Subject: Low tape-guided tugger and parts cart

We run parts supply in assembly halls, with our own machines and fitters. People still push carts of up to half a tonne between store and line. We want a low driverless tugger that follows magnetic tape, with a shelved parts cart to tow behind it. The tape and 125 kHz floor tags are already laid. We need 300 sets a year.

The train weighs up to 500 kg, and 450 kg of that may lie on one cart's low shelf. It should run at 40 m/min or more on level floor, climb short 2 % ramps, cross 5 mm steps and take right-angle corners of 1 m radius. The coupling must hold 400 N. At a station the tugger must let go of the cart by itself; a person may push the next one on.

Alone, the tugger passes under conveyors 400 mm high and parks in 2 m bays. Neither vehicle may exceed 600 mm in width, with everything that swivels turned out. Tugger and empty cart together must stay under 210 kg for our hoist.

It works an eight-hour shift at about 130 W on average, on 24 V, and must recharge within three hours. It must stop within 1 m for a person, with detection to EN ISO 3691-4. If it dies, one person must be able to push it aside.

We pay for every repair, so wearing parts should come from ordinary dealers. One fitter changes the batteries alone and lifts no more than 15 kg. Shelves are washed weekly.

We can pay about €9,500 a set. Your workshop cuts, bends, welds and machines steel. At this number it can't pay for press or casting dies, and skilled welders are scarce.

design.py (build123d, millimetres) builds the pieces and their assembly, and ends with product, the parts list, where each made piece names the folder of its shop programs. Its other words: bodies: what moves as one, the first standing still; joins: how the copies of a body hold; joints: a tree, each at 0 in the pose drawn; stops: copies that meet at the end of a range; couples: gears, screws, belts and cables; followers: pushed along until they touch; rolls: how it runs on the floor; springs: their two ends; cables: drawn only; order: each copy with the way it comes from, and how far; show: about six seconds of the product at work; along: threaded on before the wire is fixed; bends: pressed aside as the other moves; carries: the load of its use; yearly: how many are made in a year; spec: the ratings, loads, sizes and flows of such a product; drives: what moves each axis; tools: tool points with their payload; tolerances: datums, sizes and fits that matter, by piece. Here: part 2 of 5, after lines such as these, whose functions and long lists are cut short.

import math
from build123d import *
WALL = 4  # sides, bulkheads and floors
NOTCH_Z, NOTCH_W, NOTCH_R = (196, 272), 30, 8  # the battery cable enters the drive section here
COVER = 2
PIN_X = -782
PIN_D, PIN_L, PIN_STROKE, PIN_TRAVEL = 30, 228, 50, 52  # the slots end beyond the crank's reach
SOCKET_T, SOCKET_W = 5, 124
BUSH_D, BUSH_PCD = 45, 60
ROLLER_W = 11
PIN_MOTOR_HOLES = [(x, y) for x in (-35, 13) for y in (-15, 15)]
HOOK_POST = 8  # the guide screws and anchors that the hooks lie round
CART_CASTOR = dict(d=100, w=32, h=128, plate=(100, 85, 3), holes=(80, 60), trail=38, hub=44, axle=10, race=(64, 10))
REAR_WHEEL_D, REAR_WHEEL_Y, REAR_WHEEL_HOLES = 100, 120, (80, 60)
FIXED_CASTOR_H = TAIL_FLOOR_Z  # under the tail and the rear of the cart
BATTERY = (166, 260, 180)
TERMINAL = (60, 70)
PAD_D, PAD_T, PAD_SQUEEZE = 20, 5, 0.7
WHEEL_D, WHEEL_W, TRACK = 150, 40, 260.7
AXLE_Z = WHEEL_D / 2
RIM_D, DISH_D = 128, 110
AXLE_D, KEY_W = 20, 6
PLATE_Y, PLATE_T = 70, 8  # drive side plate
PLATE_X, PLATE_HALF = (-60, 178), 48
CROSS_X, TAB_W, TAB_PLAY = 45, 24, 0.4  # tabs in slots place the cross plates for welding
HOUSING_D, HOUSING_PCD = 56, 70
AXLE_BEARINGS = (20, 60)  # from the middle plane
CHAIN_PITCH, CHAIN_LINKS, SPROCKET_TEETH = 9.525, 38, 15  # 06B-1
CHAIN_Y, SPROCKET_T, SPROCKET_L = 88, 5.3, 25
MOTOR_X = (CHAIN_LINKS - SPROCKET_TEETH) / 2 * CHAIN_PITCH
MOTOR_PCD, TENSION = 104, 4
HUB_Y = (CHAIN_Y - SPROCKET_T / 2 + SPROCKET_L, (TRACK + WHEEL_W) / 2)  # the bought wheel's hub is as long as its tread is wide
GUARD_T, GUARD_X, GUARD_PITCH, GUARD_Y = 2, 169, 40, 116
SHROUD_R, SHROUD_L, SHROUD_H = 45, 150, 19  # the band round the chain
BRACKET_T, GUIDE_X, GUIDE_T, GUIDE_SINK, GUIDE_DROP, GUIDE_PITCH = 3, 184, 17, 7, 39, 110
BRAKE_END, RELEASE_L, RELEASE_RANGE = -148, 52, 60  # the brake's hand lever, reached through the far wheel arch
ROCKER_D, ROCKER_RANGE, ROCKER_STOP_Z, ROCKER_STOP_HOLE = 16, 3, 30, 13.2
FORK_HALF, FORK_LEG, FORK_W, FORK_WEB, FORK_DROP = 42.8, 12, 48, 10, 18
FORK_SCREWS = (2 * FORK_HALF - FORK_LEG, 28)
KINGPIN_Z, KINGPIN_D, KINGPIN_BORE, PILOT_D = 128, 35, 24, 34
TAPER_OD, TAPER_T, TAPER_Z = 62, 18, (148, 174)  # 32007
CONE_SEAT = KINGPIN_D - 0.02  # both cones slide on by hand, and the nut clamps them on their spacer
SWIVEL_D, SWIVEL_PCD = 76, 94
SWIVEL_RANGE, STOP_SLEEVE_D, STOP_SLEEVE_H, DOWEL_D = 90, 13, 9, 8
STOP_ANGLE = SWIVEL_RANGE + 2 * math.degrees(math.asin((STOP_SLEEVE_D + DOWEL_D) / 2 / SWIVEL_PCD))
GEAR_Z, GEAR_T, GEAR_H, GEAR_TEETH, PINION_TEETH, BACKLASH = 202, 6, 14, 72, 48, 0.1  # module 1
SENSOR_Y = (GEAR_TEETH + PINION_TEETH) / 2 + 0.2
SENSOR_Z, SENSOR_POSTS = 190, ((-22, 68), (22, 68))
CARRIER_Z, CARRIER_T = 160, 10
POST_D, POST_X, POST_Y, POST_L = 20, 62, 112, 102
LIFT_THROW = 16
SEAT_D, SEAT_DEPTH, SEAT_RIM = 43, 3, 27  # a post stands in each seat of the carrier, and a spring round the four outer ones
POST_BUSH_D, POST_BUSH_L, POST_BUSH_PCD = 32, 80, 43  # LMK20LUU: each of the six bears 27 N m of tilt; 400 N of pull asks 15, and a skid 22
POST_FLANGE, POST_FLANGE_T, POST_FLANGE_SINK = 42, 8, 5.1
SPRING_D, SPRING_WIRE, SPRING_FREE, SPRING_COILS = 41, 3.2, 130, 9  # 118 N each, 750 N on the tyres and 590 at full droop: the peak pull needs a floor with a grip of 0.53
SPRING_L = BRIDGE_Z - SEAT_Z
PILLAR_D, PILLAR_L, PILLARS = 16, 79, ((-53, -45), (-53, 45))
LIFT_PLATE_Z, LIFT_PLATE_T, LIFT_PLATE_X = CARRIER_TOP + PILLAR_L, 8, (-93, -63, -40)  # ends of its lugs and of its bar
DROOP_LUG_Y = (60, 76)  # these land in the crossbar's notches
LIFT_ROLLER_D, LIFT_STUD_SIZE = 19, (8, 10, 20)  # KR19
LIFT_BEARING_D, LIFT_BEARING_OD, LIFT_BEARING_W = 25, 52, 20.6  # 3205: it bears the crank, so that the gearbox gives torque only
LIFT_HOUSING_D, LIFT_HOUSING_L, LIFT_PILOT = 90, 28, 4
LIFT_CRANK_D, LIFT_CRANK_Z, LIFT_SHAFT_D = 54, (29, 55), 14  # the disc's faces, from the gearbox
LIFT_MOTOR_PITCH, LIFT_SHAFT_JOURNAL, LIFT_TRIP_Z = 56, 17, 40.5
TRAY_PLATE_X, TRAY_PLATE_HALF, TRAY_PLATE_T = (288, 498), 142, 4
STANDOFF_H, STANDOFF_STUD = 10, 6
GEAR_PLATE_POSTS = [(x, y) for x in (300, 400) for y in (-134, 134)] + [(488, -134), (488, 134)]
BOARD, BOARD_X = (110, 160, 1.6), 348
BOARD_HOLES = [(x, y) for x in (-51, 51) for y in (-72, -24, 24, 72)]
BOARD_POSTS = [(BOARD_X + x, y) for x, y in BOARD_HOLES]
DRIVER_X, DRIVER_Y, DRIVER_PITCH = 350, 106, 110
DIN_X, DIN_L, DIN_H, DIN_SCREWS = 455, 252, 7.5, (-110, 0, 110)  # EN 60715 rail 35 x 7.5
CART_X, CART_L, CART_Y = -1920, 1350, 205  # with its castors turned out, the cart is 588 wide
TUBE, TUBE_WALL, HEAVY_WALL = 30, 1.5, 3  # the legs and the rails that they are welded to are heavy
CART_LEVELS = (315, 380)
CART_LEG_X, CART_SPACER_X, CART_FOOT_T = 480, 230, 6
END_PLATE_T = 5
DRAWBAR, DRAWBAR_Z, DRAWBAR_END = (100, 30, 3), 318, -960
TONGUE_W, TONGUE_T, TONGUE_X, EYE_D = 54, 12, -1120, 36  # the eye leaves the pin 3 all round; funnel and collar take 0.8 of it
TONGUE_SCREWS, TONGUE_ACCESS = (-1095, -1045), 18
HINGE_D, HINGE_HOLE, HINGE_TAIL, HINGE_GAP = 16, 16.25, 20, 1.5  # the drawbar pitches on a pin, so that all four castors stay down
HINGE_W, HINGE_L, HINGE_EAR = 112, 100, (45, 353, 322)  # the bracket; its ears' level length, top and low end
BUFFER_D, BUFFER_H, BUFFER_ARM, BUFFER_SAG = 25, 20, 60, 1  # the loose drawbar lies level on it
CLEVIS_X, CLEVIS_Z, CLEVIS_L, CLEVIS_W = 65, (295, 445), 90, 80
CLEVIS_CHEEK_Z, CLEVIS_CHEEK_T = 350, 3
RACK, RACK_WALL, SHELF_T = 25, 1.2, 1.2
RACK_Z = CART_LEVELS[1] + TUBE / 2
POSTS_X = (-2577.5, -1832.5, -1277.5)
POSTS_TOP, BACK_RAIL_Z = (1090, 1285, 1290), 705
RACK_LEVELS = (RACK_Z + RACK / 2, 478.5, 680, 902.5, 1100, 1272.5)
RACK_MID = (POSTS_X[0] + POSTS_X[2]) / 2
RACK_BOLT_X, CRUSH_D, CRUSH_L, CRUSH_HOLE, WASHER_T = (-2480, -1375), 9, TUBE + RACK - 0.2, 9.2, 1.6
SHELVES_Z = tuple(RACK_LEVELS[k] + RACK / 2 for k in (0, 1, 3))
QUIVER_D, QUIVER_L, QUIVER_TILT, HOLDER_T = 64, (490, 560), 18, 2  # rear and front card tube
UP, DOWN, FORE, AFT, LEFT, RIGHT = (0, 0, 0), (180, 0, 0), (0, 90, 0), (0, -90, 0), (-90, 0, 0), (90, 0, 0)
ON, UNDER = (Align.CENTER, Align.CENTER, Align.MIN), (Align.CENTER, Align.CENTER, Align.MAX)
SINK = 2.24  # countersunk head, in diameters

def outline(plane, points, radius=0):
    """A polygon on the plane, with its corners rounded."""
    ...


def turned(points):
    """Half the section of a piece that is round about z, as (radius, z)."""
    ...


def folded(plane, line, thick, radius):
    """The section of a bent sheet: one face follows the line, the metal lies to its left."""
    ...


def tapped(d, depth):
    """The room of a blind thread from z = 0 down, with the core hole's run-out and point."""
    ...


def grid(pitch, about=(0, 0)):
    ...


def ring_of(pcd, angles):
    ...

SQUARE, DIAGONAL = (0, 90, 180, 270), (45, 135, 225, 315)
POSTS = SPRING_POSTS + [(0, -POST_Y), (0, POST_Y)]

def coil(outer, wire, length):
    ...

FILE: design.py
# ---------------------------------------------------------------- Drive frame and wheels: z runs outward along the axle


def make_drive_side_plate():
    with BuildPart() as plate:
        with BuildSketch():
            with Locations((sum(PLATE_X) / 2, 0)):
                RectangleRounded(PLATE_X[1] - PLATE_X[0], 2 * PLATE_HALF, 8)
            Circle(HOUSING_D / 2, mode=Mode.SUBTRACT)
            with Locations(*ring_of(HOUSING_PCD, SQUARE)):
                Circle(6.6 / 2, mode=Mode.SUBTRACT)
            with Locations((MOTOR_X, 0)):  # slots, to tension the chain
                SlotCenterToCenter(TENSION, 41, mode=Mode.SUBTRACT)
                with Locations(*ring_of(MOTOR_PCD, DIAGONAL)):
                    SlotCenterToCenter(TENSION, 6.6, mode=Mode.SUBTRACT)
            with Locations((GUARD_X, -GUARD_PITCH / 2), (GUARD_X, GUARD_PITCH / 2)):
                Circle(5 / 2, mode=Mode.SUBTRACT)  # M5
            with GridLocations(2 * CROSS_X + PLATE_T, 0, 2, 1):
                Rectangle(PLATE_T + TAB_PLAY, TAB_W + TAB_PLAY, mode=Mode.SUBTRACT)
        extrude(amount=PLATE_T)
    return plate.part


def make_drive_cross_plate():
    tab = PLATE_Y + PLATE_T - 2
    half = [(PLATE_Y, -40), (PLATE_Y, -TAB_W / 2), (tab, -TAB_W / 2), (tab, TAB_W / 2), (PLATE_Y, TAB_W / 2), (PLATE_Y, 28), (28, 28), (16, 45)]
    with BuildPart() as plate:
        extrude(outline(Plane.YZ, half + [(-y, z) for y, z in half[::-1]]), PLATE_T, dir=(1, 0, 0))
        with BuildSketch(Plane.YZ):
            with Locations((0, ROCKER_STOP_Z)):
                Circle(ROCKER_STOP_HOLE / 2)
        extrude(amount=PLATE_T, mode=Mode.SUBTRACT)
        with Locations(Location((PLATE_T, 0, 0), FORE)):
            CounterSinkHole(ROCKER_D / 2, ROCKER_D / 2 + 0.5, counter_sink_angle=90)
    return plate.part


BEARING_W, BEARING_OD = 14, 47  # 6204
BEARING_END = AXLE_BEARINGS[1] + BEARING_W
AXLE_HOUSING_SECTION = [(20, 16), (27, 16), (27.97, 17), (27.97, PLATE_Y - 8), (41.5, PLATE_Y - 8), (42, PLATE_Y - 7.5), (42, PLATE_Y - 0.5), (41.5, PLATE_Y), (27.97, PLATE_Y), (27.97, 79), (27.2, 79.8),
                        (BEARING_OD / 2 + 0.6, 79.8), (BEARING_OD / 2, 79.2), (BEARING_OD / 2, AXLE_BEARINGS[0]), (20, AXLE_BEARINGS[0])]
HOUSING_GROOVE = (49.5, BEARING_END + 0.3, 1.85)  # DIN 472 47: diameter, from, width
AXLE_END, KEY_L, KEY_Y = HUB_Y[1] - 0.5, 56, 115
AXLE_SECTION = [(0, 16), (9.4, 16), (AXLE_D / 2 + 0.005, 16.6), (AXLE_D / 2 + 0.005, BEARING_END), (13, BEARING_END), (13, CHAIN_Y - SPROCKET_T / 2), (AXLE_D / 2 - 0.01, CHAIN_Y - SPROCKET_T / 2), (AXLE_D / 2 - 0.01, AXLE_END - 0.6), (9.4, AXLE_END), (0, AXLE_END)]
AXLE_GROOVE = (19, AXLE_BEARINGS[0] - 1.3, 1.3)  # DIN 471 20


def groove(root, start, width, to):
    return turned([(root / 2, start), (to / 2, start), (to / 2, start + width), (root / 2, start + width)])


def make_axle_housing():
    with BuildPart() as housing:
        revolve(turned(AXLE_HOUSING_SECTION), Axis.Z)
        revolve(groove(*HOUSING_GROOVE, BEARING_OD - 2), Axis.Z, mode=Mode.SUBTRACT)
        with Locations(*[(x, y, PLATE_Y) for x, y in ring_of(HOUSING_PCD, SQUARE)]):
            Hole(6 / 2)  # M6
    return housing.part


def make_axle():
    with BuildPart() as axle:
        revolve(turned(AXLE_SECTION), Axis.Z)
        revolve(groove(*AXLE_GROOVE, AXLE_D + 2), Axis.Z, mode=Mode.SUBTRACT)
        with BuildSketch(Plane((AXLE_D / 2 - 3.5, 0, KEY_Y), x_dir=(0, 0, 1), z_dir=(1, 0, 0))):
            SlotOverall(KEY_L, KEY_W)  # DIN 6885
        extrude(amount=KEY_W, mode=Mode.SUBTRACT)
        with Locations((0, 0, AXLE_END)):
            add(tapped(8, 18), mode=Mode.SUBTRACT)
    return axle.part


def tube_section(bore, outer, length, edge=0.5):
    return [(bore / 2 + edge, 0), (outer / 2 - edge, 0), (outer / 2, edge), (outer / 2, length - edge), (outer / 2 - edge, length), (bore / 2 + edge, length), (bore / 2, length - edge), (bore / 2, edge)]


SPACER_SECTION = tube_section(AXLE_D + 0.2, 26, AXLE_BEARINGS[1] - AXLE_BEARINGS[0] - BEARING_W, 0.3)


def make_bearing_spacer():
    with BuildPart() as spacer:
        revolve(turned(SPACER_SECTION), Axis.Z)
    return spacer.part


RIM_Y = ((TRACK - WHEEL_W) / 2, (TRACK + WHEEL_W) / 2)
HUB_SECTION = [(AXLE_D / 2 + 0.6, HUB_Y[0]), (22, HUB_Y[0]), (22, TRACK / 2 - 8), (DISH_D / 2, TRACK / 2 - 8), (DISH_D / 2 + 2, RIM_Y[0]), (RIM_D / 2, RIM_Y[0]),
               (RIM_D / 2, RIM_Y[1]), (DISH_D / 2 + 2, RIM_Y[1]), (DISH_D / 2, TRACK / 2 + 8), (22, TRACK / 2 + 8), (22, HUB_Y[1]),
               (AXLE_D / 2 + 0.6, HUB_Y[1]), (AXLE_D / 2, HUB_Y[1] - 0.6), (AXLE_D / 2, HUB_Y[0] + 0.6)]
HUB_KEY_TOP = 12.8


def make_wheel_hub():
    with BuildPart() as hub:
        revolve(turned(HUB_SECTION), Axis.Z)
        with Locations((HUB_KEY_TOP / 2, 0, TRACK / 2)):
            Box(HUB_KEY_TOP, KEY_W, WHEEL_W + 2, mode=Mode.SUBTRACT)
    return hub.part


def make_tyre():
    with BuildPart() as tyre:
        revolve(turned([(RIM_D / 2, RIM_Y[0]), (WHEEL_D / 2, RIM_Y[0]), (WHEEL_D / 2, RIM_Y[1]), (RIM_D / 2, RIM_Y[1])]), Axis.Z)
        fillet(tyre.edges().filter_by(GeomType.CIRCLE).group_by(SortBy.RADIUS)[-1], 3)
    return tyre.part


CAP_T = 5
HUB_CAP_SECTION = [(4.5, 0), (22, 0), (22, CAP_T - 2), (20, CAP_T), (4.5, CAP_T)]


def make_hub_cap():
    with BuildPart() as cap:
        revolve(turned(HUB_CAP_SECTION), Axis.Z)
    return cap.part


def make_chain_shroud():
    with BuildPart() as band:
        with BuildSketch():
            for radius, mode in ((SHROUD_R + GUARD_T / 2, Mode.ADD), (SHROUD_R - GUARD_T / 2, Mode.SUBTRACT)):
                Circle(radius, mode=mode)
                Rectangle(SHROUD_L, 2 * radius, align=(Align.MIN, Align.CENTER), mode=mode)
        extrude(amount=SHROUD_H)
    return band.part


def make_chain_guard():
    foot, start, step = PLATE_Y + PLATE_T, 67, GUARD_X - 13
    half, rim = SHROUD_R - GUARD_T / 2, foot + SHROUD_H + 0.5
    with BuildPart() as guard:
        extrude(folded(Plane.XZ, [(start, GUARD_Y), (step, GUARD_Y), (step, foot), (PLATE_X[1], foot)], GUARD_T, GUARD_T), half - 6, both=True)
        extrude(folded(Plane.YZ.offset(start), [(-half, rim), (-half, GUARD_Y), (half, GUARD_Y), (half, rim)], GUARD_T, GUARD_T), SHROUD_L - start, dir=(1, 0, 0))
        with Locations((0, 0, GUARD_Y)):
            Hole(WHEEL_D / 2 + 3, GUARD_T)  # room for the tyre
        with Locations((GUARD_X, -GUARD_PITCH / 2, foot), (GUARD_X, GUARD_PITCH / 2, foot)):
            Hole(5.5 / 2, GUARD_T)
    return guard.part


def make_guide_bracket():  # aluminium, so that it doesn't bend the tape's field
    foot = PLATE_Y + PLATE_T + GUARD_T
    with BuildPart() as bracket:
        extrude(folded(Plane.XZ.offset(28), [(GUARD_X - 8, foot), (GUIDE_X, foot), (GUIDE_X, -72)], BRACKET_T, BRACKET_T), 80, dir=(0, 1, 0))
        extrude(outline(Plane.YZ.offset(GUIDE_X), [(-30, 66), (-30, -74), (22, -74), (22, 20)]), BRACKET_T, dir=(1, 0, 0), mode=Mode.SUBTRACT)
        with Locations((GUARD_X, -GUARD_PITCH / 2, foot), (GUARD_X, GUARD_PITCH / 2, foot)):
            Hole(5.5 / 2, BRACKET_T)
        with Locations(*[Location((GUIDE_X, GUIDE_DROP, s * GUIDE_PITCH / 2), FORE) for s in (-1, 1)]):
            Hole(4.5 / 2, BRACKET_T)
    return bracket.part


# ---------------------------------------------------------------- Rocker, swivel, suspension and lift

FORK_TOP = KINGPIN_Z - AXLE_Z
FORK_RADIUS = 9


def make_swivel_fork():
    with BuildPart() as fork:
        with BuildSketch(Plane.XZ):
            with Locations((0, -FORK_DROP)):
                Rectangle(2 * FORK_HALF, FORK_TOP + FORK_DROP, align=(Align.CENTER, Align.MIN))
            with Locations((0, FORK_TOP - FORK_WEB)):
                RectangleRounded(2 * (FORK_HALF - FORK_LEG), 2 * FORK_TOP, FORK_RADIUS, align=(Align.CENTER, Align.MAX), mode=Mode.SUBTRACT)
        extrude(amount=FORK_W / 2, both=True)
        with Locations((0, 0, FORK_TOP)):
            Hole(PILOT_D / 2, FORK_WEB + 2)
        with Locations(*[(x, y, FORK_TOP) for x, y in grid(FORK_SCREWS)]):
            add(tapped(6, 17), mode=Mode.SUBTRACT)
        with Locations(Location((0, 0, 0), FORE)):
            Hole((ROCKER_D + 2) / 2)
        with Locations(Location((0, 0, ROCKER_STOP_Z), FORE)):
            Hole(6 / 2)  # M6
    return fork.part


ROCKER_CLIP = CROSS_X + PLATE_T + 1.2  # the pin's pressed end places it; the circlips only keep it in
ROCKER_END = ROCKER_CLIP + 4
ROCKER_SECTION = [(0, -ROCKER_END), (7.3, -ROCKER_END), (ROCKER_D / 2 - 0.02, 0.7 - ROCKER_END), (ROCKER_D / 2 - 0.02, CROSS_X), (ROCKER_D / 2 + 0.02, CROSS_X + 0.5),  # the front end is pressed in
                  (ROCKER_D / 2 + 0.02, ROCKER_END - 0.7), (7.3, ROCKER_END), (0, ROCKER_END)]
ROCKER_GROOVES = [(15.2, ROCKER_CLIP, 1.1), (15.2, -ROCKER_CLIP - 1.1, 1.1)]  # DIN 471 16


def make_rocker_pin():
    with BuildPart() as pin:
        revolve(turned(ROCKER_SECTION), Axis.Z)
        for slot in ROCKER_GROOVES:
            revolve(groove(*slot, ROCKER_D + 2), Axis.Z, mode=Mode.SUBTRACT)
    return pin.part


FLANGE_T, GEAR_BORE, DOWEL_SEAT = 10, 32, DOWEL_D - 0.03
KINGPIN_THREAD = (TAPER_Z[1] + TAPER_T - KINGPIN_Z - 1, GEAR_Z - KINGPIN_Z)  # M35 x 1.5
KINGPIN_TOP = GEAR_Z + GEAR_H - KINGPIN_Z
KINGPIN_SECTION = [(KINGPIN_BORE / 2 + 2, -4), (PILOT_D / 2 - 0.7, -4), (PILOT_D / 2 - 0.02, -3.3), (PILOT_D / 2 - 0.02, 0), (53.5, 0), (54, 0.5), (54, FLANGE_T - 0.5), (53.5, FLANGE_T), (22.5, FLANGE_T),
                   (22.5, TAPER_Z[0] - KINGPIN_Z - 0.8), (22, TAPER_Z[0] - KINGPIN_Z), (CONE_SEAT / 2, TAPER_Z[0] - KINGPIN_Z), (CONE_SEAT / 2, KINGPIN_THREAD[1] - 0.9), (KINGPIN_D / 2 - 0.9, KINGPIN_THREAD[1]),
                   (GEAR_BORE / 2 - 0.03, KINGPIN_THREAD[1]), (GEAR_BORE / 2 - 0.03, KINGPIN_TOP - 0.6), (GEAR_BORE / 2 - 0.6, KINGPIN_TOP), (KINGPIN_BORE / 2 + 1.5, KINGPIN_TOP), (KINGPIN_BORE / 2, KINGPIN_TOP - 1.5), (KINGPIN_BORE / 2, -2)]


def make_kingpin():
    with BuildPart() as pin:
        revolve(turned(KINGPIN_SECTION), Axis.Z)
        with Locations(*[(x, y, FLANGE_T) for x, y in grid(FORK_SCREWS)]):
            CounterSinkHole(6.6 / 2, 6 * SINK / 2, counter_sink_angle=90)
        with Locations((SWIVEL_PCD / 2, 0, FLANGE_T)):
            Hole(DOWEL_SEAT / 2)
    return pin.part


SWIVEL_Z = (-20, 31)  # from the carrier's underside
CUP_SEAT = TAPER_OD - 0.04  # P7
CUP_Z = (TAPER_Z[0] + TAPER_T - CARRIER_Z, TAPER_Z[1] - CARRIER_Z)
SWIVEL_SECTION = [(TAPER_OD / 2 + 0.8, SWIVEL_Z[0]), (SWIVEL_D / 2 - 0.8, SWIVEL_Z[0]), (SWIVEL_D / 2, SWIVEL_Z[0] + 0.8), (SWIVEL_D / 2, -8), (54.5, -8), (55, -7.5), (55, -0.5), (54.5, 0), (SWIVEL_D / 2 - 0.03, 0),
                  (SWIVEL_D / 2 - 0.03, SWIVEL_Z[1] - 1), (SWIVEL_D / 2 - 1, SWIVEL_Z[1]), (TAPER_OD / 2 + 0.8, SWIVEL_Z[1]), (CUP_SEAT / 2, SWIVEL_Z[1] - 0.8), (CUP_SEAT / 2, CUP_Z[1]), (27.5, CUP_Z[1]), (27.5, CUP_Z[0]),
                  (CUP_SEAT / 2, CUP_Z[0]), (CUP_SEAT / 2, SWIVEL_Z[0] + 0.8)]
SWIVEL_STOPS = ring_of(SWIVEL_PCD, (STOP_ANGLE, -STOP_ANGLE))


def make_kingpin_housing():
    with BuildPart() as housing:
        revolve(turned(SWIVEL_SECTION), Axis.Z)
        with Locations(*ring_of(SWIVEL_PCD, DIAGONAL), *SWIVEL_STOPS):
            Hole(6 / 2)  # M6
    return housing.part


CONE_SPACER_SECTION = tube_section(KINGPIN_D + 0.2, 41, TAPER_Z[1] - TAPER_Z[0] - TAPER_T, 0.3)


def make_cone_spacer():  # faced to suit each pair of bearings, for 0.02 to 0.05 of end play
    with BuildPart() as spacer:
        revolve(turned(CONE_SPACER_SECTION), Axis.Z)
    return spacer.part


def make_dust_cap():
    with BuildPart() as cap:
        with BuildSketch():
            Circle(SWIVEL_D / 2 - 2)
            Circle((KINGPIN_D + 0.3) / 2, mode=Mode.SUBTRACT)
        extrude(amount=1)
    return cap.part


def gear_outline(teeth):
    """Involute teeth of module 1 and 20 degrees; a tooth points along +x."""
    pitch, involute = teeth / 2, lambda a: math.tan(a) - a
    base = pitch * math.cos(math.radians(20))
    half = lambda r: math.degrees((math.pi / 2 - BACKLASH) / teeth + involute(math.radians(20)) - involute(math.acos(base / r)))
    flank = (pitch - 1.25, pitch, pitch + 1)
    edges = []
    for k in range(teeth):
        rise, fall, following = [[ring_of(2 * r, [360 * j / teeth + s * half(r)])[0] for r in flank] for j, s in ((k, -1), (k, 1), (k + 1, -1))]
        edges += [Edge.make_three_point_arc(*rise), Edge.make_line(rise[2], fall[2]), Edge.make_three_point_arc(*fall[::-1]), Edge.make_line(fall[0], following[0])]
    return Face(Wire(edges))


GEAR_HUB, PINION_HUB, PINION_BORE = 48, 22, 6


def gear(teeth, hub, bore):
    with BuildPart() as wheel:
        extrude(gear_outline(teeth), GEAR_T)
        Cylinder(hub / 2, GEAR_H, align=ON)
        Hole(bore / 2)
        with Locations(Location((hub / 2, 0, (GEAR_T + GEAR_H) / 2), FORE)):
            Hole(4 / 2, hub / 2)  # M4 set screw
    return wheel.part


def make_swivel_gear():
    return gear(GEAR_TEETH, GEAR_HUB, GEAR_BORE)


def make_sensor_pinion():
    return gear(PINION_TEETH, PINION_HUB, PINION_BORE)


def make_sensor_plate():
    with BuildPart() as plate:
        with BuildSketch():
            with Locations((0, SENSOR_Y + 3)):
                RectangleRounded(60, 30, 5)
            with Locations((0, SENSOR_Y)):
                Circle(8.3 / 2, mode=Mode.SUBTRACT)
            with Locations(*SENSOR_POSTS):
                Circle(4.5 / 2, mode=Mode.SUBTRACT)
        extrude(amount=COVER)
    return plate.part


def make_carrier():
    with BuildPart() as plate:
        with BuildSketch():
            RectangleRounded(2 * (POST_X + SEAT_RIM), 2 * (POST_Y + SEAT_RIM), SEAT_RIM)
            Circle(SWIVEL_D / 2, mode=Mode.SUBTRACT)
            with Locations(*ring_of(SWIVEL_PCD, DIAGONAL)):
                Circle(6.6 / 2, mode=Mode.SUBTRACT)
            with Locations(*SENSOR_POSTS):
                Circle(4 / 2, mode=Mode.SUBTRACT)  # M4
        extrude(amount=CARRIER_T)
        with Locations(*[(x, y, CARRIER_T) for x, y in POSTS]):
            Hole(SEAT_D / 2, SEAT_DEPTH)
        with Locations(*[Location((x, y, 0), DOWN) for x, y in (*POSTS, *PILLARS)]):
            CounterSinkHole(9 / 2, 8 * SINK / 2, counter_sink_angle=90)  # the screws' cones centre the posts
    return plate.part


POST_THREAD = 20
POST_SECTION = [(0, 0), (POST_D / 2 - 0.5, 0), (POST_D / 2, 0.5), (POST_D / 2, POST_L - 1.5), (POST_D / 2 - 0.8, POST_L), (0, POST_L)]
PILLAR_SECTION = [(0, 0), (PILLAR_D / 2 - 0.5, 0), (PILLAR_D / 2, 0.5), (PILLAR_D / 2, PILLAR_L - 0.5), (PILLAR_D / 2 - 0.5, PILLAR_L), (0, PILLAR_L)]


def make_guide_post():
    with BuildPart() as post:
        revolve(turned(POST_SECTION), Axis.Z)
        with Locations(Location((0, 0, 0), DOWN)):
            add(tapped(8, POST_THREAD), mode=Mode.SUBTRACT)
    return post.part


def make_lift_pillar():
    with BuildPart() as pillar:
        revolve(turned(PILLAR_SECTION), Axis.Z)
        with Locations(Location((0, 0, 0), DOWN), Location((0, 0, PILLAR_L))):
            add(tapped(8, POST_THREAD), mode=Mode.SUBTRACT)
    return pillar.part


def make_suspension_spring():
    return coil(SPRING_D, SPRING_WIRE, SPRING_L)


def make_lift_plate():
    (lug, rear, front), (inner, outer) = LIFT_PLATE_X, DROOP_LUG_Y
    half = [(rear, inner), (lug, inner), (lug, outer), (front, outer)]
    with BuildPart() as plate:
        extrude(outline(Plane.XY, half + [(x, -y) for x, y in half[::-1]], 4), LIFT_PLATE_T, dir=(0, 0, 1))
        with Locations(*PILLARS):
            Hole(9 / 2)
    return plate.part


# Housing and crank are drawn from the gearbox's face; its pilot and the housing's lip hold the bearing's outer ring.
LIFT_BEARING_Z = (LIFT_PILOT + 0.2, LIFT_PILOT + 0.2 + LIFT_BEARING_W)
LIFT_SCREWS = grid((LIFT_MOTOR_PITCH, LIFT_MOTOR_PITCH))
LIFT_HOUSING_SECTION = [(LIFT_BEARING_OD / 2 + 0.6, 0), (LIFT_HOUSING_D / 2 - 0.5, 0), (LIFT_HOUSING_D / 2, 0.5), (LIFT_HOUSING_D / 2, LIFT_HOUSING_L - 0.5), (LIFT_HOUSING_D / 2 - 0.5, LIFT_HOUSING_L),
                        (23, LIFT_HOUSING_L), (23, LIFT_BEARING_Z[1]), (LIFT_BEARING_OD / 2, LIFT_BEARING_Z[1]), (LIFT_BEARING_OD / 2, 0.6)]
LIFT_JOURNAL = LIFT_BEARING_D + 0.012  # k5
LIFT_CRANK_SECTION = [(LIFT_SHAFT_D / 2 + 0.5, 1), (LIFT_JOURNAL / 2 - 0.5, 1), (LIFT_JOURNAL / 2, 1.5), (LIFT_JOURNAL / 2, LIFT_BEARING_Z[1]), (15.5, LIFT_BEARING_Z[1]), (15.5, LIFT_CRANK_Z[0]),
                      (LIFT_CRANK_D / 2 - 0.5, LIFT_CRANK_Z[0]), (LIFT_CRANK_D / 2, LIFT_CRANK_Z[0] + 0.5), (LIFT_CRANK_D / 2, LIFT_CRANK_Z[1] - 0.5), (LIFT_CRANK_D / 2 - 0.5, LIFT_CRANK_Z[1]),
                      (LIFT_SHAFT_D / 2 + 0.5, LIFT_CRANK_Z[1]), (LIFT_SHAFT_D / 2, LIFT_CRANK_Z[1] - 0.5), (LIFT_SHAFT_D / 2, 1.5)]
LIFT_GROOVE = (23.9, LIFT_BEARING_Z[0] - 1.3, 1.3)  # DIN 471 25
LIFT_KEY_W, LIFT_KEY_TOP, LIFT_TRIP_THREAD = 5, 9.3, 13


def make_lift_housing():
    with BuildPart() as housing:
        revolve(turned(LIFT_HOUSING_SECTION), Axis.Z)
        with Locations(*LIFT_SCREWS):
            Hole(6.6 / 2)
    return housing.part


def make_lift_crank():
    with BuildPart() as crank:
        revolve(turned(LIFT_CRANK_SECTION), Axis.Z)
        revolve(groove(*LIFT_GROOVE, LIFT_BEARING_D + 2), Axis.Z, mode=Mode.SUBTRACT)
        with Locations((LIFT_KEY_TOP / 2, 0, 0)):
            Box(LIFT_KEY_TOP, LIFT_KEY_W, LIFT_CRANK_Z[1], align=ON, mode=Mode.SUBTRACT)
        with Locations((-LIFT_THROW, 0, LIFT_CRANK_Z[1])):
            add(tapped(LIFT_STUD_SIZE[0], LIFT_STUD_SIZE[2] + 1), mode=Mode.SUBTRACT)  # H7 for the stud's shank, then M8
        with Locations(Location((0, LIFT_CRANK_D / 2, LIFT_TRIP_Z), LEFT)):
            add(tapped(5, LIFT_TRIP_THREAD), mode=Mode.SUBTRACT)  # this screw trips the switches
    return crank.part


# ---------------------------------------------------------------- Electrical plate and board


def make_electrical_plate():
    with BuildPart() as plate:
        with BuildSketch():
            with Locations((sum(TRAY_PLATE_X) / 2, 0)):
                RectangleRounded(TRAY_PLATE_X[1] - TRAY_PLATE_X[0], 2 * TRAY_PLATE_HALF, 5)
            with Locations(*GEAR_PLATE_POSTS):
                Circle(4.8 / 2, mode=Mode.SUBTRACT)
            with Locations(*grid((DRIVER_PITCH, 2 * DRIVER_Y), (DRIVER_X, 0)), *[(DIN_X, y) for y in DIN_SCREWS]):
                Circle(4 / 2, mode=Mode.SUBTRACT)  # M4
            with Locations(*BOARD_POSTS):
                Circle(3 / 2, mode=Mode.SUBTRACT)  # M3
        extrude(amount=TRAY_PLATE_T)
    return plate.part


def make_controller_board():
    with BuildPart() as board:
        with BuildSketch():
            Rectangle(*BOARD[:2])
            with Locations(*BOARD_HOLES):
                Circle(3.2 / 2, mode=Mode.SUBTRACT)
        extrude(amount=BOARD[2])
    return board.part


# ---------------------------------------------------------------- Cart

FRAME_TUBE, HEAVY_TUBE, RACK_TUBE = (TUBE, TUBE, TUBE_WALL), (TUBE, TUBE, HEAVY_WALL), (RACK, RACK, RACK_WALL)
CROSS_TUBE_L, SPACER_L = 2 * CART_Y - TUBE, CART_LEVELS[1] - CART_LEVELS[0] - TUBE
LEG_TOP = CART_LEVELS[0] - TUBE / 2
LEG_L, REAR_LEG_L = (LEG_TOP - CART_FOOT_T - castor for castor in (CART_CASTOR["h"], FIXED_CASTOR_H))
CART_FRONT = CART_X + CART_L / 2 + END_PLATE_T
DRAWBAR_X = CART_FRONT + HINGE_GAP
DRAWBAR_L = DRAWBAR_END - DRAWBAR_X
HINGE_X, HINGE_Z = DRAWBAR_X + HINGE_TAIL, DRAWBAR_Z + DRAWBAR[1] / 2

HINGE_RANGE = math.degrees(math.asin((HINGE_TAIL + HINGE_GAP) / math.hypot(HINGE_TAIL, DRAWBAR[1] / 2)) - math.atan2(HINGE_TAIL, DRAWBAR[1] / 2))  # its tail meets the end plate
BUFFER_X, BUFFER_Z = HINGE_X + BUFFER_ARM, DRAWBAR_Z - BUFFER_H + BUFFER_SAG
LONG_RAIL_L, SHELF_RAIL_L, GUARD_RAIL_L = (POSTS_X[b] - POSTS_X[a] - RACK for a, b in ((0, 2), (0, 1), (1, 2)))
RACK_CROSS_L = 2 * CART_Y - RACK
POSTS_Z = (RACK_Z, SHELVES_Z[1], RACK_Z)
POSTS_L = tuple(top - low for top, low in zip(POSTS_TOP, POSTS_Z))
STUB_L = RACK_LEVELS[1] - RACK_LEVELS[0] - RACK


def box_tube(size, length, holes=(), d=CRUSH_HOLE):
    """A length of tube along x, about its middle; holes go through it along z."""
    w, h, wall = size
    with BuildPart() as tube:
        with BuildSketch(Plane.YZ):
            RectangleRounded(w, h, wall + 0.5)
            RectangleRounded(w - 2 * wall, h - 2 * wall, 0.5, mode=Mode.SUBTRACT)
        extrude(amount=length / 2, both=True)
        for x in holes:
            with Locations((x, 0, 0)):
                Hole(d / 2)
    return tube.part


def make_cart_upper_rail():
    return box_tube(FRAME_TUBE, CART_L, [x - CART_X for x in RACK_BOLT_X])


def make_cart_lower_rail():  # the rack's bolts go in through its holes
    return box_tube(HEAVY_TUBE, CART_L, [x - CART_X for x in RACK_BOLT_X], 13)


def make_cart_cross_tube():
    return box_tube(FRAME_TUBE, CROSS_TUBE_L)


def make_cart_spacer():
    return box_tube(FRAME_TUBE, SPACER_L)


def make_cart_leg():
    return box_tube(HEAVY_TUBE, LEG_L)


def make_cart_rear_leg():
    return box_tube(HEAVY_TUBE, REAR_LEG_L)


def make_drawbar():
    screws = [x - DRAWBAR_X - DRAWBAR_L / 2 for x in TONGUE_SCREWS]
    with BuildPart() as bar:
        add(box_tube(DRAWBAR, DRAWBAR_L, screws, 11))
        with Locations(*[(x, 0, DRAWBAR[1] / 2) for x in screws]):
            Hole(TONGUE_ACCESS / 2, DRAWBAR[2])  # the screws' heads pass through the top wall
        with Locations(Location((HINGE_TAIL - DRAWBAR_L / 2, 0, 0), LEFT)):
            Hole(HINGE_HOLE / 2)
    return bar.part


def make_drawbar_bracket():
    half, floor, (level, top, low) = HINGE_W / 2, BUFFER_Z - SOCKET_T, HINGE_EAR
    with BuildPart() as bracket:
        extrude(folded(Plane.YZ.offset(CART_FRONT), [(-half, top), (-half, floor), (half, floor), (half, top)], SOCKET_T, SOCKET_T), HINGE_L, dir=(1, 0, 0))
        extrude(outline(Plane.XZ, [(CART_FRONT + level, top), (CART_FRONT + HINGE_L, low), (CART_FRONT + HINGE_L, top)]), half, both=True, mode=Mode.SUBTRACT)
        with Locations(Location((HINGE_X, 0, HINGE_Z), LEFT)):
            Hole(HINGE_HOLE / 2)
        with Locations((BUFFER_X, 0, BUFFER_Z)):
            Hole(6.6 / 2)
    return bracket.part


HINGE_CLIP = HINGE_W / 2 + 0.4
HINGE_END = HINGE_CLIP + 4
HINGE_SECTION = [(0, -HINGE_END), (HINGE_D / 2 - 1, -HINGE_END), (HINGE_D / 2, 1 - HINGE_END), (HINGE_D / 2, HINGE_END - 1), (HINGE_D / 2 - 1, HINGE_END), (0, HINGE_END)]
HINGE_GROOVES = [(15.2, HINGE_CLIP, 1.1), (15.2, -HINGE_CLIP - 1.1, 1.1)]  # DIN 471 16


def make_drawbar_pin():
    with BuildPart() as pin:
        revolve(turned(HINGE_SECTION), Axis.Z)
        for slot in HINGE_GROOVES:
            revolve(groove(*slot, HINGE_D + 2), Axis.Z, mode=Mode.SUBTRACT)
    return pin.part


def make_rack_long_rail():
    return box_tube(RACK_TUBE, LONG_RAIL_L, [x - RACK_MID for x in RACK_BOLT_X])


def make_rack_shelf_rail():
    return box_tube(RACK_TUBE, SHELF_RAIL_L)


def make_rack_guard_rail():
    return box_tube(RACK_TUBE, GUARD_RAIL_L)


def make_rack_cross_tube():
    return box_tube(RACK_TUBE, RACK_CROSS_L)


def make_rack_rear_post():
    return box_tube(RACK_TUBE, POSTS_L[0])


def make_rack_middle_post():
    return box_tube(RACK_TUBE, POSTS_L[1])


def make_rack_front_post():
    return box_tube(RACK_TUBE, POSTS_L[2])


def make_rack_stub():
    return box_tube(RACK_TUBE, STUB_L)


def make_crush_sleeve():  # keeps the rack's bolt from flattening the two tubes
    with BuildPart() as sleeve:
        Cylinder(CRUSH_D / 2, CRUSH_L)
        Hole(CRUSH_D / 2 - 1)
    return sleeve.part


def make_cart_foot():
    with BuildPart() as foot:
        with BuildSketch():
            RectangleRounded(104, 85, 8)
            with GridLocations(*CART_CASTOR["holes"], 2, 2):
                Circle(9 / 2, mode=Mode.SUBTRACT)
        extrude(amount=CART_FOOT_T)
    return foot.part


def make_cart_end_plate():
    with BuildPart() as plate:
        with BuildSketch(Plane.YZ):
            RectangleRounded(120, CART_LEVELS[1] - CART_LEVELS[0] + TUBE - 10, 4)
        extrude(amount=END_PLATE_T)
    return plate.part


def make_drawbar_tongue():
    with BuildPart() as tongue:
        with BuildSketch():
            with Locations(((TONGUE_X - PIN_X + TONGUE_W / 2) / 2, 0)):
                SlotOverall(PIN_X - TONGUE_X + TONGUE_W / 2, TONGUE_W)  # the nose is round about the eye
            Circle(EYE_D / 2, mode=Mode.SUBTRACT)
            with Locations(*[(x - PIN_X, 0) for x in TONGUE_SCREWS]):
                Circle(10 / 2, mode=Mode.SUBTRACT)  # M10
        extrude(amount=-TONGUE_T)
    return tongue.part


def make_cart_clevis():  # for the next cart of a train
    low, high = CLEVIS_Z
    with BuildPart() as clevis:
        extrude(folded(Plane.XZ, [(-CLEVIS_L, low), (0, low), (0, high), (-CLEVIS_L, high)], SOCKET_T, SOCKET_T), CLEVIS_W / 2, both=True)
        with Locations((-CLEVIS_X, 0, high)):
            Hole(17 / 2)
    return clevis.part


def make_clevis_cheek():
    with BuildPart() as cheek:
        extrude(outline(Plane.XZ, [(-CLEVIS_L, CLEVIS_CHEEK_Z), (0, CLEVIS_CHEEK_Z), (0, CLEVIS_Z[1]), (-CLEVIS_L, CLEVIS_Z[1])], 2 * SOCKET_T), CLEVIS_CHEEK_T, dir=(0, -1, 0))
        with BuildSketch(Plane.XZ):
            with Locations((-32, 414)):
                RectangleRounded(36, 22, 2)
            with Locations((-70, 428)):
                SlotOverall(18, 10)
            with Locations((-70, 377)):
                Circle(14 / 2)
        extrude(amount=CLEVIS_CHEEK_T, mode=Mode.SUBTRACT)
    return cheek.part


def shelf(length, width):
    with BuildPart() as sheet:
        Box(length, width, SHELF_T, align=ON)
    return sheet.part


def make_rack_shelf():
    return shelf(SHELF_RAIL_L - 2, 2 * CART_Y + 10)


def make_rack_floor():
    return shelf(GUARD_RAIL_L, RACK_CROSS_L)


def holder(bore):
    with BuildPart() as plate:
        with BuildSketch():
            with Locations((QUIVER_D / 2 + 8, 0)):
                Rectangle(QUIVER_D + 16, QUIVER_D + 12)
                Circle(bore / 2, mode=Mode.SUBTRACT)
        extrude(amount=-HOLDER_T)
    return plate.part


def make_tube_ring():
    return holder(QUIVER_D + 0.6)


def make_tube_foot():
    return holder(10)


# ---------------------------------------------------------------- Bought: fasteners

CAP_HEAD = {3: (5.5, 2.5), 4: (7, 3), 5: (8.5, 4), 6: (10, 5), 8: (13, 6), 10: (16, 8)}  # head, key
BUTTON_HEAD = {3: (5.7, 2), 4: (7.6, 2.5), 5: (9.5, 3), 6: (10.5, 4), 8: (14, 5)}
NUT = {3: (5.5, 4), 4: (7, 5), 6: (10, 7), 8: (13, 9.2)}  # across flats, height


def screw(d, length, head, top, key):
    """A socket screw: head is the outline from the shank up to the top face."""
    with BuildPart() as body:
        revolve(turned([(0, -length), (0.4 * d, -length), (d / 2, 0.1 * d - length), *head, (0, top)]), Axis.Z)
        with BuildSketch(Plane.XY.offset(top)):
            RegularPolygon(key / 2, 6, major_radius=False)
        extrude(amount=-0.4 * d, mode=Mode.SUBTRACT)
    return body.part


def make_cap_screw(d, length):  # ISO 4762
    head, key = CAP_HEAD[d]
    return screw(d, length, [(d / 2, 0), (head / 2, 0), (head / 2, 0.9 * d), (0.45 * head, d)], d, key)


def make_button_screw(d, length):  # ISO 7380
    head, key = BUTTON_HEAD[d]
    return screw(d, length, [(d / 2, 0), (head / 2, 0), (head / 2, 0.1 * d), (0.42 * head, 0.32 * d), (0.26 * head, 0.55 * d)], 0.55 * d, key)


def make_sunk_screw(d, length):  # ISO 10642
    return screw(d, length, [(d / 2, -(SINK - 1) * d / 2), (SINK * d / 2, 0)], 0, BUTTON_HEAD[d][1])


def make_set_screw(d, length):  # ISO 4026
    return screw(d, length, [(d / 2, 0)], 0, d / 2)


def make_shoulder_screw():  # ISO 7379 8 x 30, M6
    return screw(6, 11, [(3, 0), (4, 0), (4, 30), (6.5, 30), (6.5, 35), (6, 35.5)], 35.5, 4)


def make_spring_anchor():
    return screw(4, WALL, [(2, 0), (HOOK_POST / 2, 0), (HOOK_POST / 2, 22), (6, 22), (6, 25)], 25, 3)


def nut(flats, height, bore):
    with BuildPart() as body:
        with BuildSketch():
            RegularPolygon(flats / 2, 6, major_radius=False)
            Circle(bore / 2, mode=Mode.SUBTRACT)
        extrude(amount=height)
    return body.part


def make_lock_nut(d):  # ISO 10511
    flats, height = NUT[d]
    with BuildPart() as body:
        add(nut(flats, 0.72 * height, d))
        Cylinder(0.46 * flats, height, align=ON)
        Hole(d / 2)
    return body.part


def ring(bore, outer, height, edge=0.3):
    with BuildPart() as body:
        revolve(turned(tube_section(bore, outer, height, edge)), Axis.Z)
    return body.part


def make_standoff(d, length):  # male and female
    with BuildPart() as post:
        with BuildSketch():
            RegularPolygon(NUT[d][0] / 2, 6, major_radius=False)
        extrude(amount=length)
        Cylinder(d / 2, STANDOFF_STUD, align=UNDER)
        with Locations((0, 0, length)):
            Hole(d / 2, 2 * d)
    return post.part


def make_dowel():  # ISO 2338 8 x 20
    with BuildPart() as pin:
        Cylinder(DOWEL_D / 2, 20, align=ON)
        chamfer(pin.edges().filter_by(GeomType.CIRCLE), 0.8)
    return pin.part


def make_key():  # DIN 6885 A 6 x 6 x 56
    with BuildPart() as key:
        with BuildSketch():
            SlotOverall(KEY_L, KEY_W)
        extrude(amount=KEY_W)
    return key.part


def circlip(inner, outer, thick, gap, lug_at):
    with BuildPart() as clip:
        with BuildSketch():
            Circle(outer / 2)
            with Locations((-gap, -lug_at), (gap, -lug_at)):
                Circle(0.45 * gap)
            Circle(min(inner / 2, lug_at - 0.45 * gap), mode=Mode.SUBTRACT)
            Rectangle(gap, outer, align=(Align.CENTER, Align.MAX), mode=Mode.SUBTRACT)
            with Locations((-gap, -lug_at), (gap, -lug_at)):
                Circle(0.2 * gap, mode=Mode.SUBTRACT)
        extrude(amount=thick)
    return clip.part


def make_kingpin_nut():  # KM7
    with BuildPart() as body:
        add(ring(KINGPIN_D, 52, 8, 0.8))
        with PolarLocations(26, 4):
            Box(4, 5, 8, align=ON, mode=Mode.SUBTRACT)
    return body.part


def make_drop_pin():
    length = CLEVIS_Z[1] - CLEVIS_Z[0] + 20
    with BuildPart() as pin:
        revolve(turned([(0, -length), (6, -length), (8, 4 - length), (8, 0), (15, 0), (15, 14), (12, 18), (0, 18)]), Axis.Z)
    return pin.part


def make_pad():
    with BuildPart() as pad:
        Cone(0.42 * PAD_D, PAD_D / 2, PAD_T, align=UNDER)
    return pad.part


def make_drawbar_buffer():
    with BuildPart() as rubber:
        with Locations((0, 0, 2)):
            Cylinder(BUFFER_D / 2, BUFFER_H - 2, align=ON)
        fillet(rubber.edges().sort_by(Axis.Z)[-1], 2)
    return rubber.part


def make_buffer_stud():
    with BuildPart() as plate:
        revolve(turned([(0, -18), (2.4, -18), (3, -17.4), (3, 0), (BUFFER_D / 2, 0), (BUFFER_D / 2, 2), (0, 2)]), Axis.Z)
    return plate.part


BALL_PLUNGER_D = 10  # thread, M
BALL_PLUNGER_L = 19  # body length, without the nose
BALL_PLUNGER_NOSE = 6  # ball diameter
BALL_PLUNGER_S = 2  # stroke; the nose stands out as far
BALL_PLUNGER_SLOT = 1.6  # screwdriver slot's width; 0 with a hexagon socket
BALL_PLUNGER_HEX = 0  # hexagon socket across flats; 0 with a slot
BALL_PLUNGER_DEEP = 2  # depth of the slot or socket


def make_ball_plunger_body():
    r = BALL_PLUNGER_NOSE / 2
    lip = 0.12 * r
    mouth = math.sqrt(r * r - max(0, r - BALL_PLUNGER_S - lip) ** 2) + 0.02
    with BuildPart() as body:
        with Locations((0, 0, -BALL_PLUNGER_L / 2)):
            Cylinder(BALL_PLUNGER_D / 2, BALL_PLUNGER_L)
        chamfer(body.edges().filter_by(GeomType.CIRCLE), 0.08 * BALL_PLUNGER_D)
        with Locations((0, 0, -lip / 2)):
            Cylinder(mouth, lip, mode=Mode.SUBTRACT)  # rolled in, keeps the ball
        with Locations((0, 0, -lip - 0.3 * BALL_PLUNGER_L)):
            Cylinder(r + 0.05, 0.6 * BALL_PLUNGER_L, mode=Mode.SUBTRACT)  # room for the spring
        if BALL_PLUNGER_SLOT:
            with Locations((0, 0, BALL_PLUNGER_DEEP / 2 - BALL_PLUNGER_L)):
                Box(2 * BALL_PLUNGER_D, BALL_PLUNGER_SLOT, BALL_PLUNGER_DEEP, mode=Mode.SUBTRACT)
        else:
            with BuildSketch(Plane.XY.offset(-BALL_PLUNGER_L)):
                RegularPolygon(BALL_PLUNGER_HEX / 2, 6, major_radius=False)
            extrude(amount=BALL_PLUNGER_DEEP, mode=Mode.SUBTRACT)
    return body.part


def make_ball_plunger_ball():
    with BuildPart() as ball:
        with Locations((0, 0, BALL_PLUNGER_S - BALL_PLUNGER_NOSE / 2)):
            Sphere(BALL_PLUNGER_NOSE / 2)
    return ball.part


def make_hole_plug(hole, panel):
    r = hole / 2
    with BuildPart() as plug:
        revolve(turned([(0, 1.5), (r + 1.5, 1.3), (r + 2, 0), (r, 0), (r, -panel), (r + 0.4, -panel - 0.4), (r - 0.5, -panel - 5), (r - 1.3, -panel - 5), (r - 1.3, 0), (0, 0)]), Axis.Z)
        with Locations((0, 0, -0.8)):
            with PolarLocations(r, 6):
                Box(6, 2, 10, align=UNDER, mode=Mode.SUBTRACT)
    return plug.part


def make_tube_plug(tube):
    w, h, wall = tube
    with BuildPart() as plug:
        with BuildSketch():
            RectangleRounded(w, h, wall + 0.5)
        extrude(amount=2)
        chamfer(plug.edges().group_by(Axis.Z)[-1], 0.8)
        with BuildSketch():
            RectangleRounded(w - 2 * wall, h - 2 * wall, 2)
            RectangleRounded(w - 2 * wall - 3, h - 2 * wall - 3, 0.5, mode=Mode.SUBTRACT)
        extrude(amount=-12)
    return plug.part


def make_grommet(bore, hole):
    r, lip = hole / 2, 0.6 * hole
    with BuildPart() as grommet:
        revolve(turned([(bore / 2, -2.5), (lip, -2), (lip, 0), (r, 0), (r, WALL), (lip, WALL), (lip, WALL + 2), (bore / 2, WALL + 2.5)]), Axis.Z)
    return grommet.part


def make_notch_grommet():  # a grommet strip round the notch, whose open side lies on y = 0
    with BuildPart() as strip:
        for grow, reach, mode in ((4, WALL / 2 + 1.5, Mode.ADD), (-1.5, WALL, Mode.SUBTRACT)):
            with BuildSketch(Plane.YZ):
                RectangleRounded(2 * (NOTCH_W + grow), NOTCH_Z[1] - NOTCH_Z[0] + 2 * grow, NOTCH_R + grow)
            extrude(amount=reach, both=True, mode=mode)
        with BuildSketch(Plane.YZ):
            Rectangle(4 * NOTCH_W, 4 * NOTCH_W)
            RectangleRounded(2 * NOTCH_W, NOTCH_Z[1] - NOTCH_Z[0], NOTCH_R, mode=Mode.SUBTRACT)
        extrude(amount=WALL / 2, both=True, mode=Mode.SUBTRACT)
        split(bisect_by=Plane.XZ, keep=Keep.BOTTOM)
    return strip.part


# ---------------------------------------------------------------- Bought: bearings, chain and motors


def make_bearing_outer():  # 6204 with its seals
    with BuildPart() as race:
        add(ring(29.2, BEARING_OD, BEARING_W))
        for z in (0, BEARING_W - 0.3):
            with Locations((0, 0, z)):
                Cylinder(19.5, 0.3, align=ON, mode=Mode.SUBTRACT)
    return race.part


def make_taper_cup():  # 32007: its back lies on z = 0
    with BuildPart() as cup:
        revolve(turned([(25.6, 0), (TAPER_OD / 2 - 0.8, 0), (TAPER_OD / 2, 0.8), (TAPER_OD / 2, 14), (29.6, 14)]), Axis.Z)
    return cup.part


def make_taper_cone():
    with BuildPart() as cone:
        revolve(turned([(KINGPIN_D / 2, 0), (21, 0), (20.8, 2), (23.6, 14.5), (25.5, 15), (25.5, TAPER_T), (KINGPIN_D / 2 + 0.8, TAPER_T), (KINGPIN_D / 2, TAPER_T - 0.8)]), Axis.Z)
        with Locations(*[Rot(0, 0, 20 * k) * Location((24.82, 0, 8.4), (0, 14.3, 0)) for k in range(18)]):
            Cone(2.86, 3.18, 11.4)
    return cone.part


def make_kingpin_seal():  # 45 x 62 x 7
    with BuildPart() as seal:
        revolve(turned([(22.5, 0), (TAPER_OD / 2, 0), (TAPER_OD / 2, 7), (29, 7), (29, 2), (25, 2), (25, 5.5), (22.5, 5.5)]), Axis.Z)
    return seal.part


def flanged_bush(bore, outer, length, flange, thick):
    with BuildPart() as bush:
        revolve(turned([(bore / 2, thick), (flange / 2, thick), (flange / 2, 0), (outer / 2, 0), (outer / 2, thick - length + 0.5), (outer / 2 - 0.3, thick - length), (bore / 2, thick - length)]), Axis.Z)
    return bush.part


def make_linear_bush():  # LMF30
    with BuildPart() as bush:
        add(flanged_bush(PIN_D + 0.04, BUSH_D, 64, 74, 10))
        with Locations(*[(x, y, 10) for x, y in ring_of(BUSH_PCD, DIAGONAL)]):
            CounterBoreHole(6.6 / 2, 11 / 2, 6.1, 10)
    return bush.part


def make_post_bush():  # LMK20LUU; the flange's seat lies on z = 0
    with BuildPart() as bush:
        with BuildSketch():
            Rectangle(POST_FLANGE, POST_FLANGE)
            Circle(54 / 2, mode=Mode.INTERSECT)
        extrude(amount=POST_FLANGE_T)
        Cylinder(POST_BUSH_D / 2, POST_BUSH_L - POST_FLANGE_T, align=UNDER)
        chamfer(bush.edges().sort_by(Axis.Z)[0], 0.5)
        Hole((POST_D + 0.04) / 2)
        with Locations(*[(x, y, POST_FLANGE_T) for x, y in ring_of(POST_BUSH_PCD, DIAGONAL)]):
            CounterBoreHole(5.5 / 2, 9 / 2, POST_FLANGE_SINK, POST_FLANGE_T)
    return bush.part


def make_roller_stud(stud, roller):  # cam follower; the roller runs from z = 0.6
    (d, plain, length), width = stud, ROLLER_W
    with BuildPart() as stud:
        revolve(turned([(0, -length), (d / 2, -length), (d / 2, 0), (0.35 * roller, 0), (0.35 * roller, 0.5), (d / 2 + 1, 0.5), (d / 2 + 1, width + 0.7), (0.35 * roller, width + 0.7), (0.35 * roller, width + 1.5), (0, width + 1.5)]), Axis.Z)
        with BuildSketch(Plane.XY.offset(width + 1.5)):
            RegularPolygon(2, 6, major_radius=False)
        extrude(amount=-3, mode=Mode.SUBTRACT)
    return stud.part


SPROCKET_R = CHAIN_PITCH / 2 / math.sin(math.pi / SPROCKET_TEETH)
ROLLER_D = 6.35


def make_sprocket(bore, key, set_screw=0):  # a tooth gap and the keyway point along +x
    with BuildPart() as wheel:
        with BuildSketch(Plane.XY.offset(-SPROCKET_T / 2)):
            Circle(24.8)
            with PolarLocations(SPROCKET_R, SPROCKET_TEETH):
                Circle(0.505 * ROLLER_D, mode=Mode.SUBTRACT)
                Polygon((-1.2, -2.95), (3, -4.7), (3, 4.7), (-1.2, 2.95), align=None, mode=Mode.SUBTRACT)
        extrude(amount=SPROCKET_T)
        with Locations((0, 0, -SPROCKET_T / 2)):
            Cylinder(17, SPROCKET_L, align=ON)
            Box(bore / 2 + key / 2 - 0.2, key, SPROCKET_L, align=(Align.MIN, Align.CENTER, Align.MIN), mode=Mode.SUBTRACT)
        Hole(bore / 2)
        if set_screw:
            with Locations(Location((17, 0, SPROCKET_L / 2), FORE)):
                Hole(set_screw / 2, 17)
    return wheel.part


def chain_pins():
    """Clockwise from the top of the wheel's sprocket."""
    run, wrap, step = MOTOR_X / CHAIN_PITCH, SPROCKET_TEETH / 2, 360 / SPROCKET_TEETH
    half = [Vector(s * CHAIN_PITCH, SPROCKET_R) if s < run else Vector(MOTOR_X, 0) + Vector(0, SPROCKET_R).rotate(Axis.Z, -(s - run) * step) for s in range(round(run + wrap))]
    return half + [Vector(MOTOR_X, 0) - p for p in half]


def make_chain():
    pins = chain_pins()
    links = [Location((p + q) / 2, (0, 0, math.degrees(math.atan2(q.Y - p.Y, q.X - p.X)))) for p, q in zip(pins, pins[1:] + pins[:1])]
    with BuildPart() as chain:
        with BuildSketch():
            with Locations(*pins):
                Circle(ROLLER_D / 2)
        extrude(amount=2.9, both=True)
        for places, z, height in ((links[::2], 2.9, 8.3), (links[1::2], 4.2, 7.6)):
            with BuildSketch(Plane.XY.offset(z), Plane.XY.offset(-z - 1.3)):
                with Locations(*places):
                    SlotCenterToCenter(CHAIN_PITCH, height)
            extrude(amount=1.3)
    return chain.part


def make_drive_gearhead():  # 90 mm frame
    with BuildPart() as case:
        with BuildSketch():
            RectangleRounded(90, 90, 8)
        extrude(amount=-60)
        Cylinder(20, 5, align=ON)
        with Locations(*ring_of(MOTOR_PCD, DIAGONAL)):
            Hole(6 / 2, 14)
        Hole(15.1 / 2, 30)
    return case.part


def make_drive_motor():
    with BuildPart() as motor:
        with BuildSketch(Plane.XY.offset(-60)):
            RectangleRounded(90, 90, 8)
        extrude(amount=-10)
        with Locations((0, 0, -70)):
            Cylinder(43, 36, align=UNDER)
            with PolarLocations(43, 16):
                Box(5, 5, 32, align=UNDER, mode=Mode.SUBTRACT)  # cooling ribs
    return motor.part


MOTOR_OUTLET = (-14, -39, -118)


def make_drive_brake():
    with BuildPart() as brake:
        with Locations((0, 0, -106)):
            Cylinder(35, -106 - BRAKE_END, align=UNDER)
        fillet(brake.edges().sort_by(Axis.Z)[0], 4)
        with Locations((0, *MOTOR_OUTLET[1:])):
            Box(-2 * MOTOR_OUTLET[0], 16, 22)  # the cable's plug
    return brake.part


def make_brake_lever():  # upright, the brake works; swung outward past its cam's crest, the wheel is free
    with BuildPart() as lever:
        with BuildSketch():
            Circle(10)
            with Locations((0, -RELEASE_L / 2)):
                SlotCenterToCenter(RELEASE_L, 12, rotation=90)
        extrude(amount=-6)
        with Locations((0, -RELEASE_L)):
            Cylinder(6, 18, align=UNDER)
    return lever.part


def keyed_shaft(d, inner, outer, key, key_from):
    with BuildPart() as shaft:
        revolve(turned([(0, -inner), (d / 2, -inner), (d / 2, outer - 0.6), (d / 2 - 0.6, outer), (0, outer)]), Axis.Z)
        with BuildSketch(Plane((0, 0, (key_from + outer - 1) / 2), x_dir=(0, 0, 1), z_dir=(1, 0, 0))):
            SlotOverall(outer - 1 - key_from, key)
        extrude(amount=d / 2 + 2)
    return shaft.part


def make_lift_gearmotor():
    with BuildPart() as case:
        with BuildSketch():
            RectangleRounded(76, 76, 10)
        extrude(amount=-50)
        with Locations(Location((0, 27, -27), FORE)):
            Cylinder(19, 76)  # the worm's barrel
            with Locations((0, 0, 38)):
                Cylinder(26, 88, align=ON)
        add(ring(44, LIFT_BEARING_OD - 0.04, LIFT_PILOT))
        with Locations(*LIFT_SCREWS):
            Hole(6 / 2, 12)
        Hole((LIFT_SHAFT_JOURNAL + 0.1) / 2, 40)
    return case.part


def make_lift_motor_shaft():
    with BuildPart() as shaft:
        add(keyed_shaft(LIFT_SHAFT_D, 39.9, 25, LIFT_KEY_W, 7))
        with Locations((0, 0, 0.8)):
            Cylinder(LIFT_SHAFT_JOURNAL / 2, 40.7, align=UNDER)
    return shaft.part


def make_pin_gearmotor():  # 58 x 40
    with BuildPart() as case:
        with BuildSketch():
            with Locations((-11, 0)):
                RectangleRounded(58, 40, 3)
        extrude(amount=-33)
        with Locations(Location((-40, 0, -16.5), AFT)):
            Cylinder(15.75, 54, align=ON)
        Cylinder(6.5, 1, align=ON)
        with Locations(*PIN_MOTOR_HOLES):
            Hole(4 / 2, 7)
        Hole(8.1 / 2, 30)
    return case.part


def make_pin_motor_shaft():
    with BuildPart() as shaft:
        revolve(turned([(0, -29.9), (4, -29.9), (4, 14.6), (3.6, 15), (0, 15)]), Axis.Z)
        with Locations((0, 7, 3)):
            Box(8, 8, 12, align=ON, mode=Mode.SUBTRACT)
    return shaft.part


# ---------------------------------------------------------------- Bought: castors


def make_castor_plate(c):
    (length, width, thick), (race, high) = c["plate"], c["race"]
    floor, pin = thick + high + 2.7, c["axle"] / 2 + 1
    with BuildPart() as plate:
        with BuildSketch():
            RectangleRounded(length, width, 6)
            with GridLocations(*c["holes"], 2, 2):
                Circle(8.6 / 2, mode=Mode.SUBTRACT)
        extrude(amount=-thick)
        upper = thick + 0.48 * high
        revolve(turned([(0, -thick), (0.4 * race, -thick), (0.46 * race, -upper), (pin, -upper), (pin, -floor), (pin + 2.5, -floor), (pin, -floor - 2.5), (0, -floor - 2.5)]), Axis.Z)
    return plate.part


def make_castor_fork(c):
    (race, high), hub = c["race"], c["hub"]
    top, axle = -c["plate"][2] - high, c["d"] / 2 - c["h"]
    with BuildPart() as fork:
        extrude(folded(Plane.YZ, [(hub / 2 + 2.5, -c["h"]), (hub / 2 + 2.5, top), (-hub / 2 - 2.5, top), (-hub / 2 - 2.5, -c["h"])], 2.5, 3), c["d"], both=True)
        side = [(race / 2, top + 1), (race / 2, top - high), (11 - c["trail"], axle - 11), (-11 - c["trail"], axle - 11), (-13 - c["trail"], axle + 6), (-race / 2, top + 1)]
        extrude(outline(Plane.XZ, side), hub, both=True, mode=Mode.INTERSECT)
        with Locations((0, 0, top)):
            Cone(race / 2, 0.46 * race, high / 2, align=ON)
            Hole(c["axle"] / 2 + 1.1, high)
        with Locations(Location((-c["trail"], 0, axle), RIGHT)):
            Cylinder(c["axle"] / 2, hub + 5)
        for s in (-1, 1):
            with BuildSketch(Plane((-c["trail"], s * (hub / 2 + 2.5), axle), (1, 0, 0), (0, s, 0))):
                RegularPolygon(0.8 * c["axle"], 6, major_radius=False)
            extrude(amount=0.6 * c["axle"])
    return fork.part


def make_idle_wheel(d, w, hub, axle):
    with BuildPart() as wheel:
        half = [(axle / 2 + 0.1, hub / 2 - 0.2), (1.1 * axle, hub / 2 - 0.2), (1.1 * axle, w / 4), (0.34 * d, w / 4), (0.37 * d, w / 2), (d / 2, w / 2)]
        revolve(turned(half + [(r, -z) for r, z in half[::-1]]), Axis.Z)
        fillet(wheel.edges().filter_by(GeomType.CIRCLE).group_by(SortBy.RADIUS)[-1], w / 6)
    return wheel.part


def make_fixed_castor_bracket(c):
    axle, thick, outside = REAR_WHEEL_D / 2 - FIXED_CASTOR_H, c["plate"], c["hub"] / 2 + c["plate"]
    with BuildPart() as bracket:
        with BuildSketch():
            RectangleRounded(100, 85, 8)
            with GridLocations(*REAR_WHEEL_HOLES, 2, 2):
                Circle(9 / 2, mode=Mode.SUBTRACT)
        extrude(amount=-thick)
        for s in (-1, 1):
            extrude(outline(Plane.XZ.offset(s * (outside - thick / 2)), [(-28, 0), (-12, axle - 13), (12, axle - 13), (28, 0)]), thick / 2, both=True)
            with BuildSketch(Plane((0, s * outside, axle), (1, 0, 0), (0, s, 0))):
                RegularPolygon(0.8 * c["axle"], 6, major_radius=False)
            extrude(amount=0.6 * c["axle"])
        with Locations(Location((0, 0, axle), RIGHT)):
            Cylinder(c["axle"] / 2, 2 * outside)
    return bracket.part


# ---------------------------------------------------------------- Bought: supply, controls and sensors

LID_H, TERMINAL_H, LUG_H = 5, 4, 14


def make_battery():
    with BuildPart() as case:
        with BuildSketch():
            RectangleRounded(*BATTERY[:2], 5)
        extrude(amount=BATTERY[2] - LID_H)
        chamfer(case.edges().group_by(Axis.Z)[0], 2)
    return case.part


def make_battery_lid():
    with BuildPart() as lid:
        with BuildSketch():
            RectangleRounded(*BATTERY[:2], 5)
        extrude(amount=-LID_H)
        with BuildSketch():
            with Locations((-25, 0)):
                RectangleRounded(44, 220, 6)  # the cover over its protection board
            with Locations((10, 0)):
                SlotOverall(200, 18, rotation=90)  # the carrying strap lies flat
        extrude(amount=2)
        with Locations((TERMINAL[0], -TERMINAL[1]), TERMINAL):
            Cylinder(9, TERMINAL_H, align=ON)
            with Locations((0, 0, TERMINAL_H)):
                Hole(6 / 2, 8)
    return lid.part


def make_battery_lug():  # shrouded; the lead leaves along +x
    with BuildPart() as lug:
        Cylinder(15, LUG_H, align=ON)
        with Locations(Location((10, 0, LUG_H / 2), FORE)):
            Cylinder(6, 18, align=ON)
        with Locations((0, 0, LUG_H)):
            CounterBoreHole(6.4 / 2, 8, LUG_H - 3)
    return lug.part


FUSE_END = 66
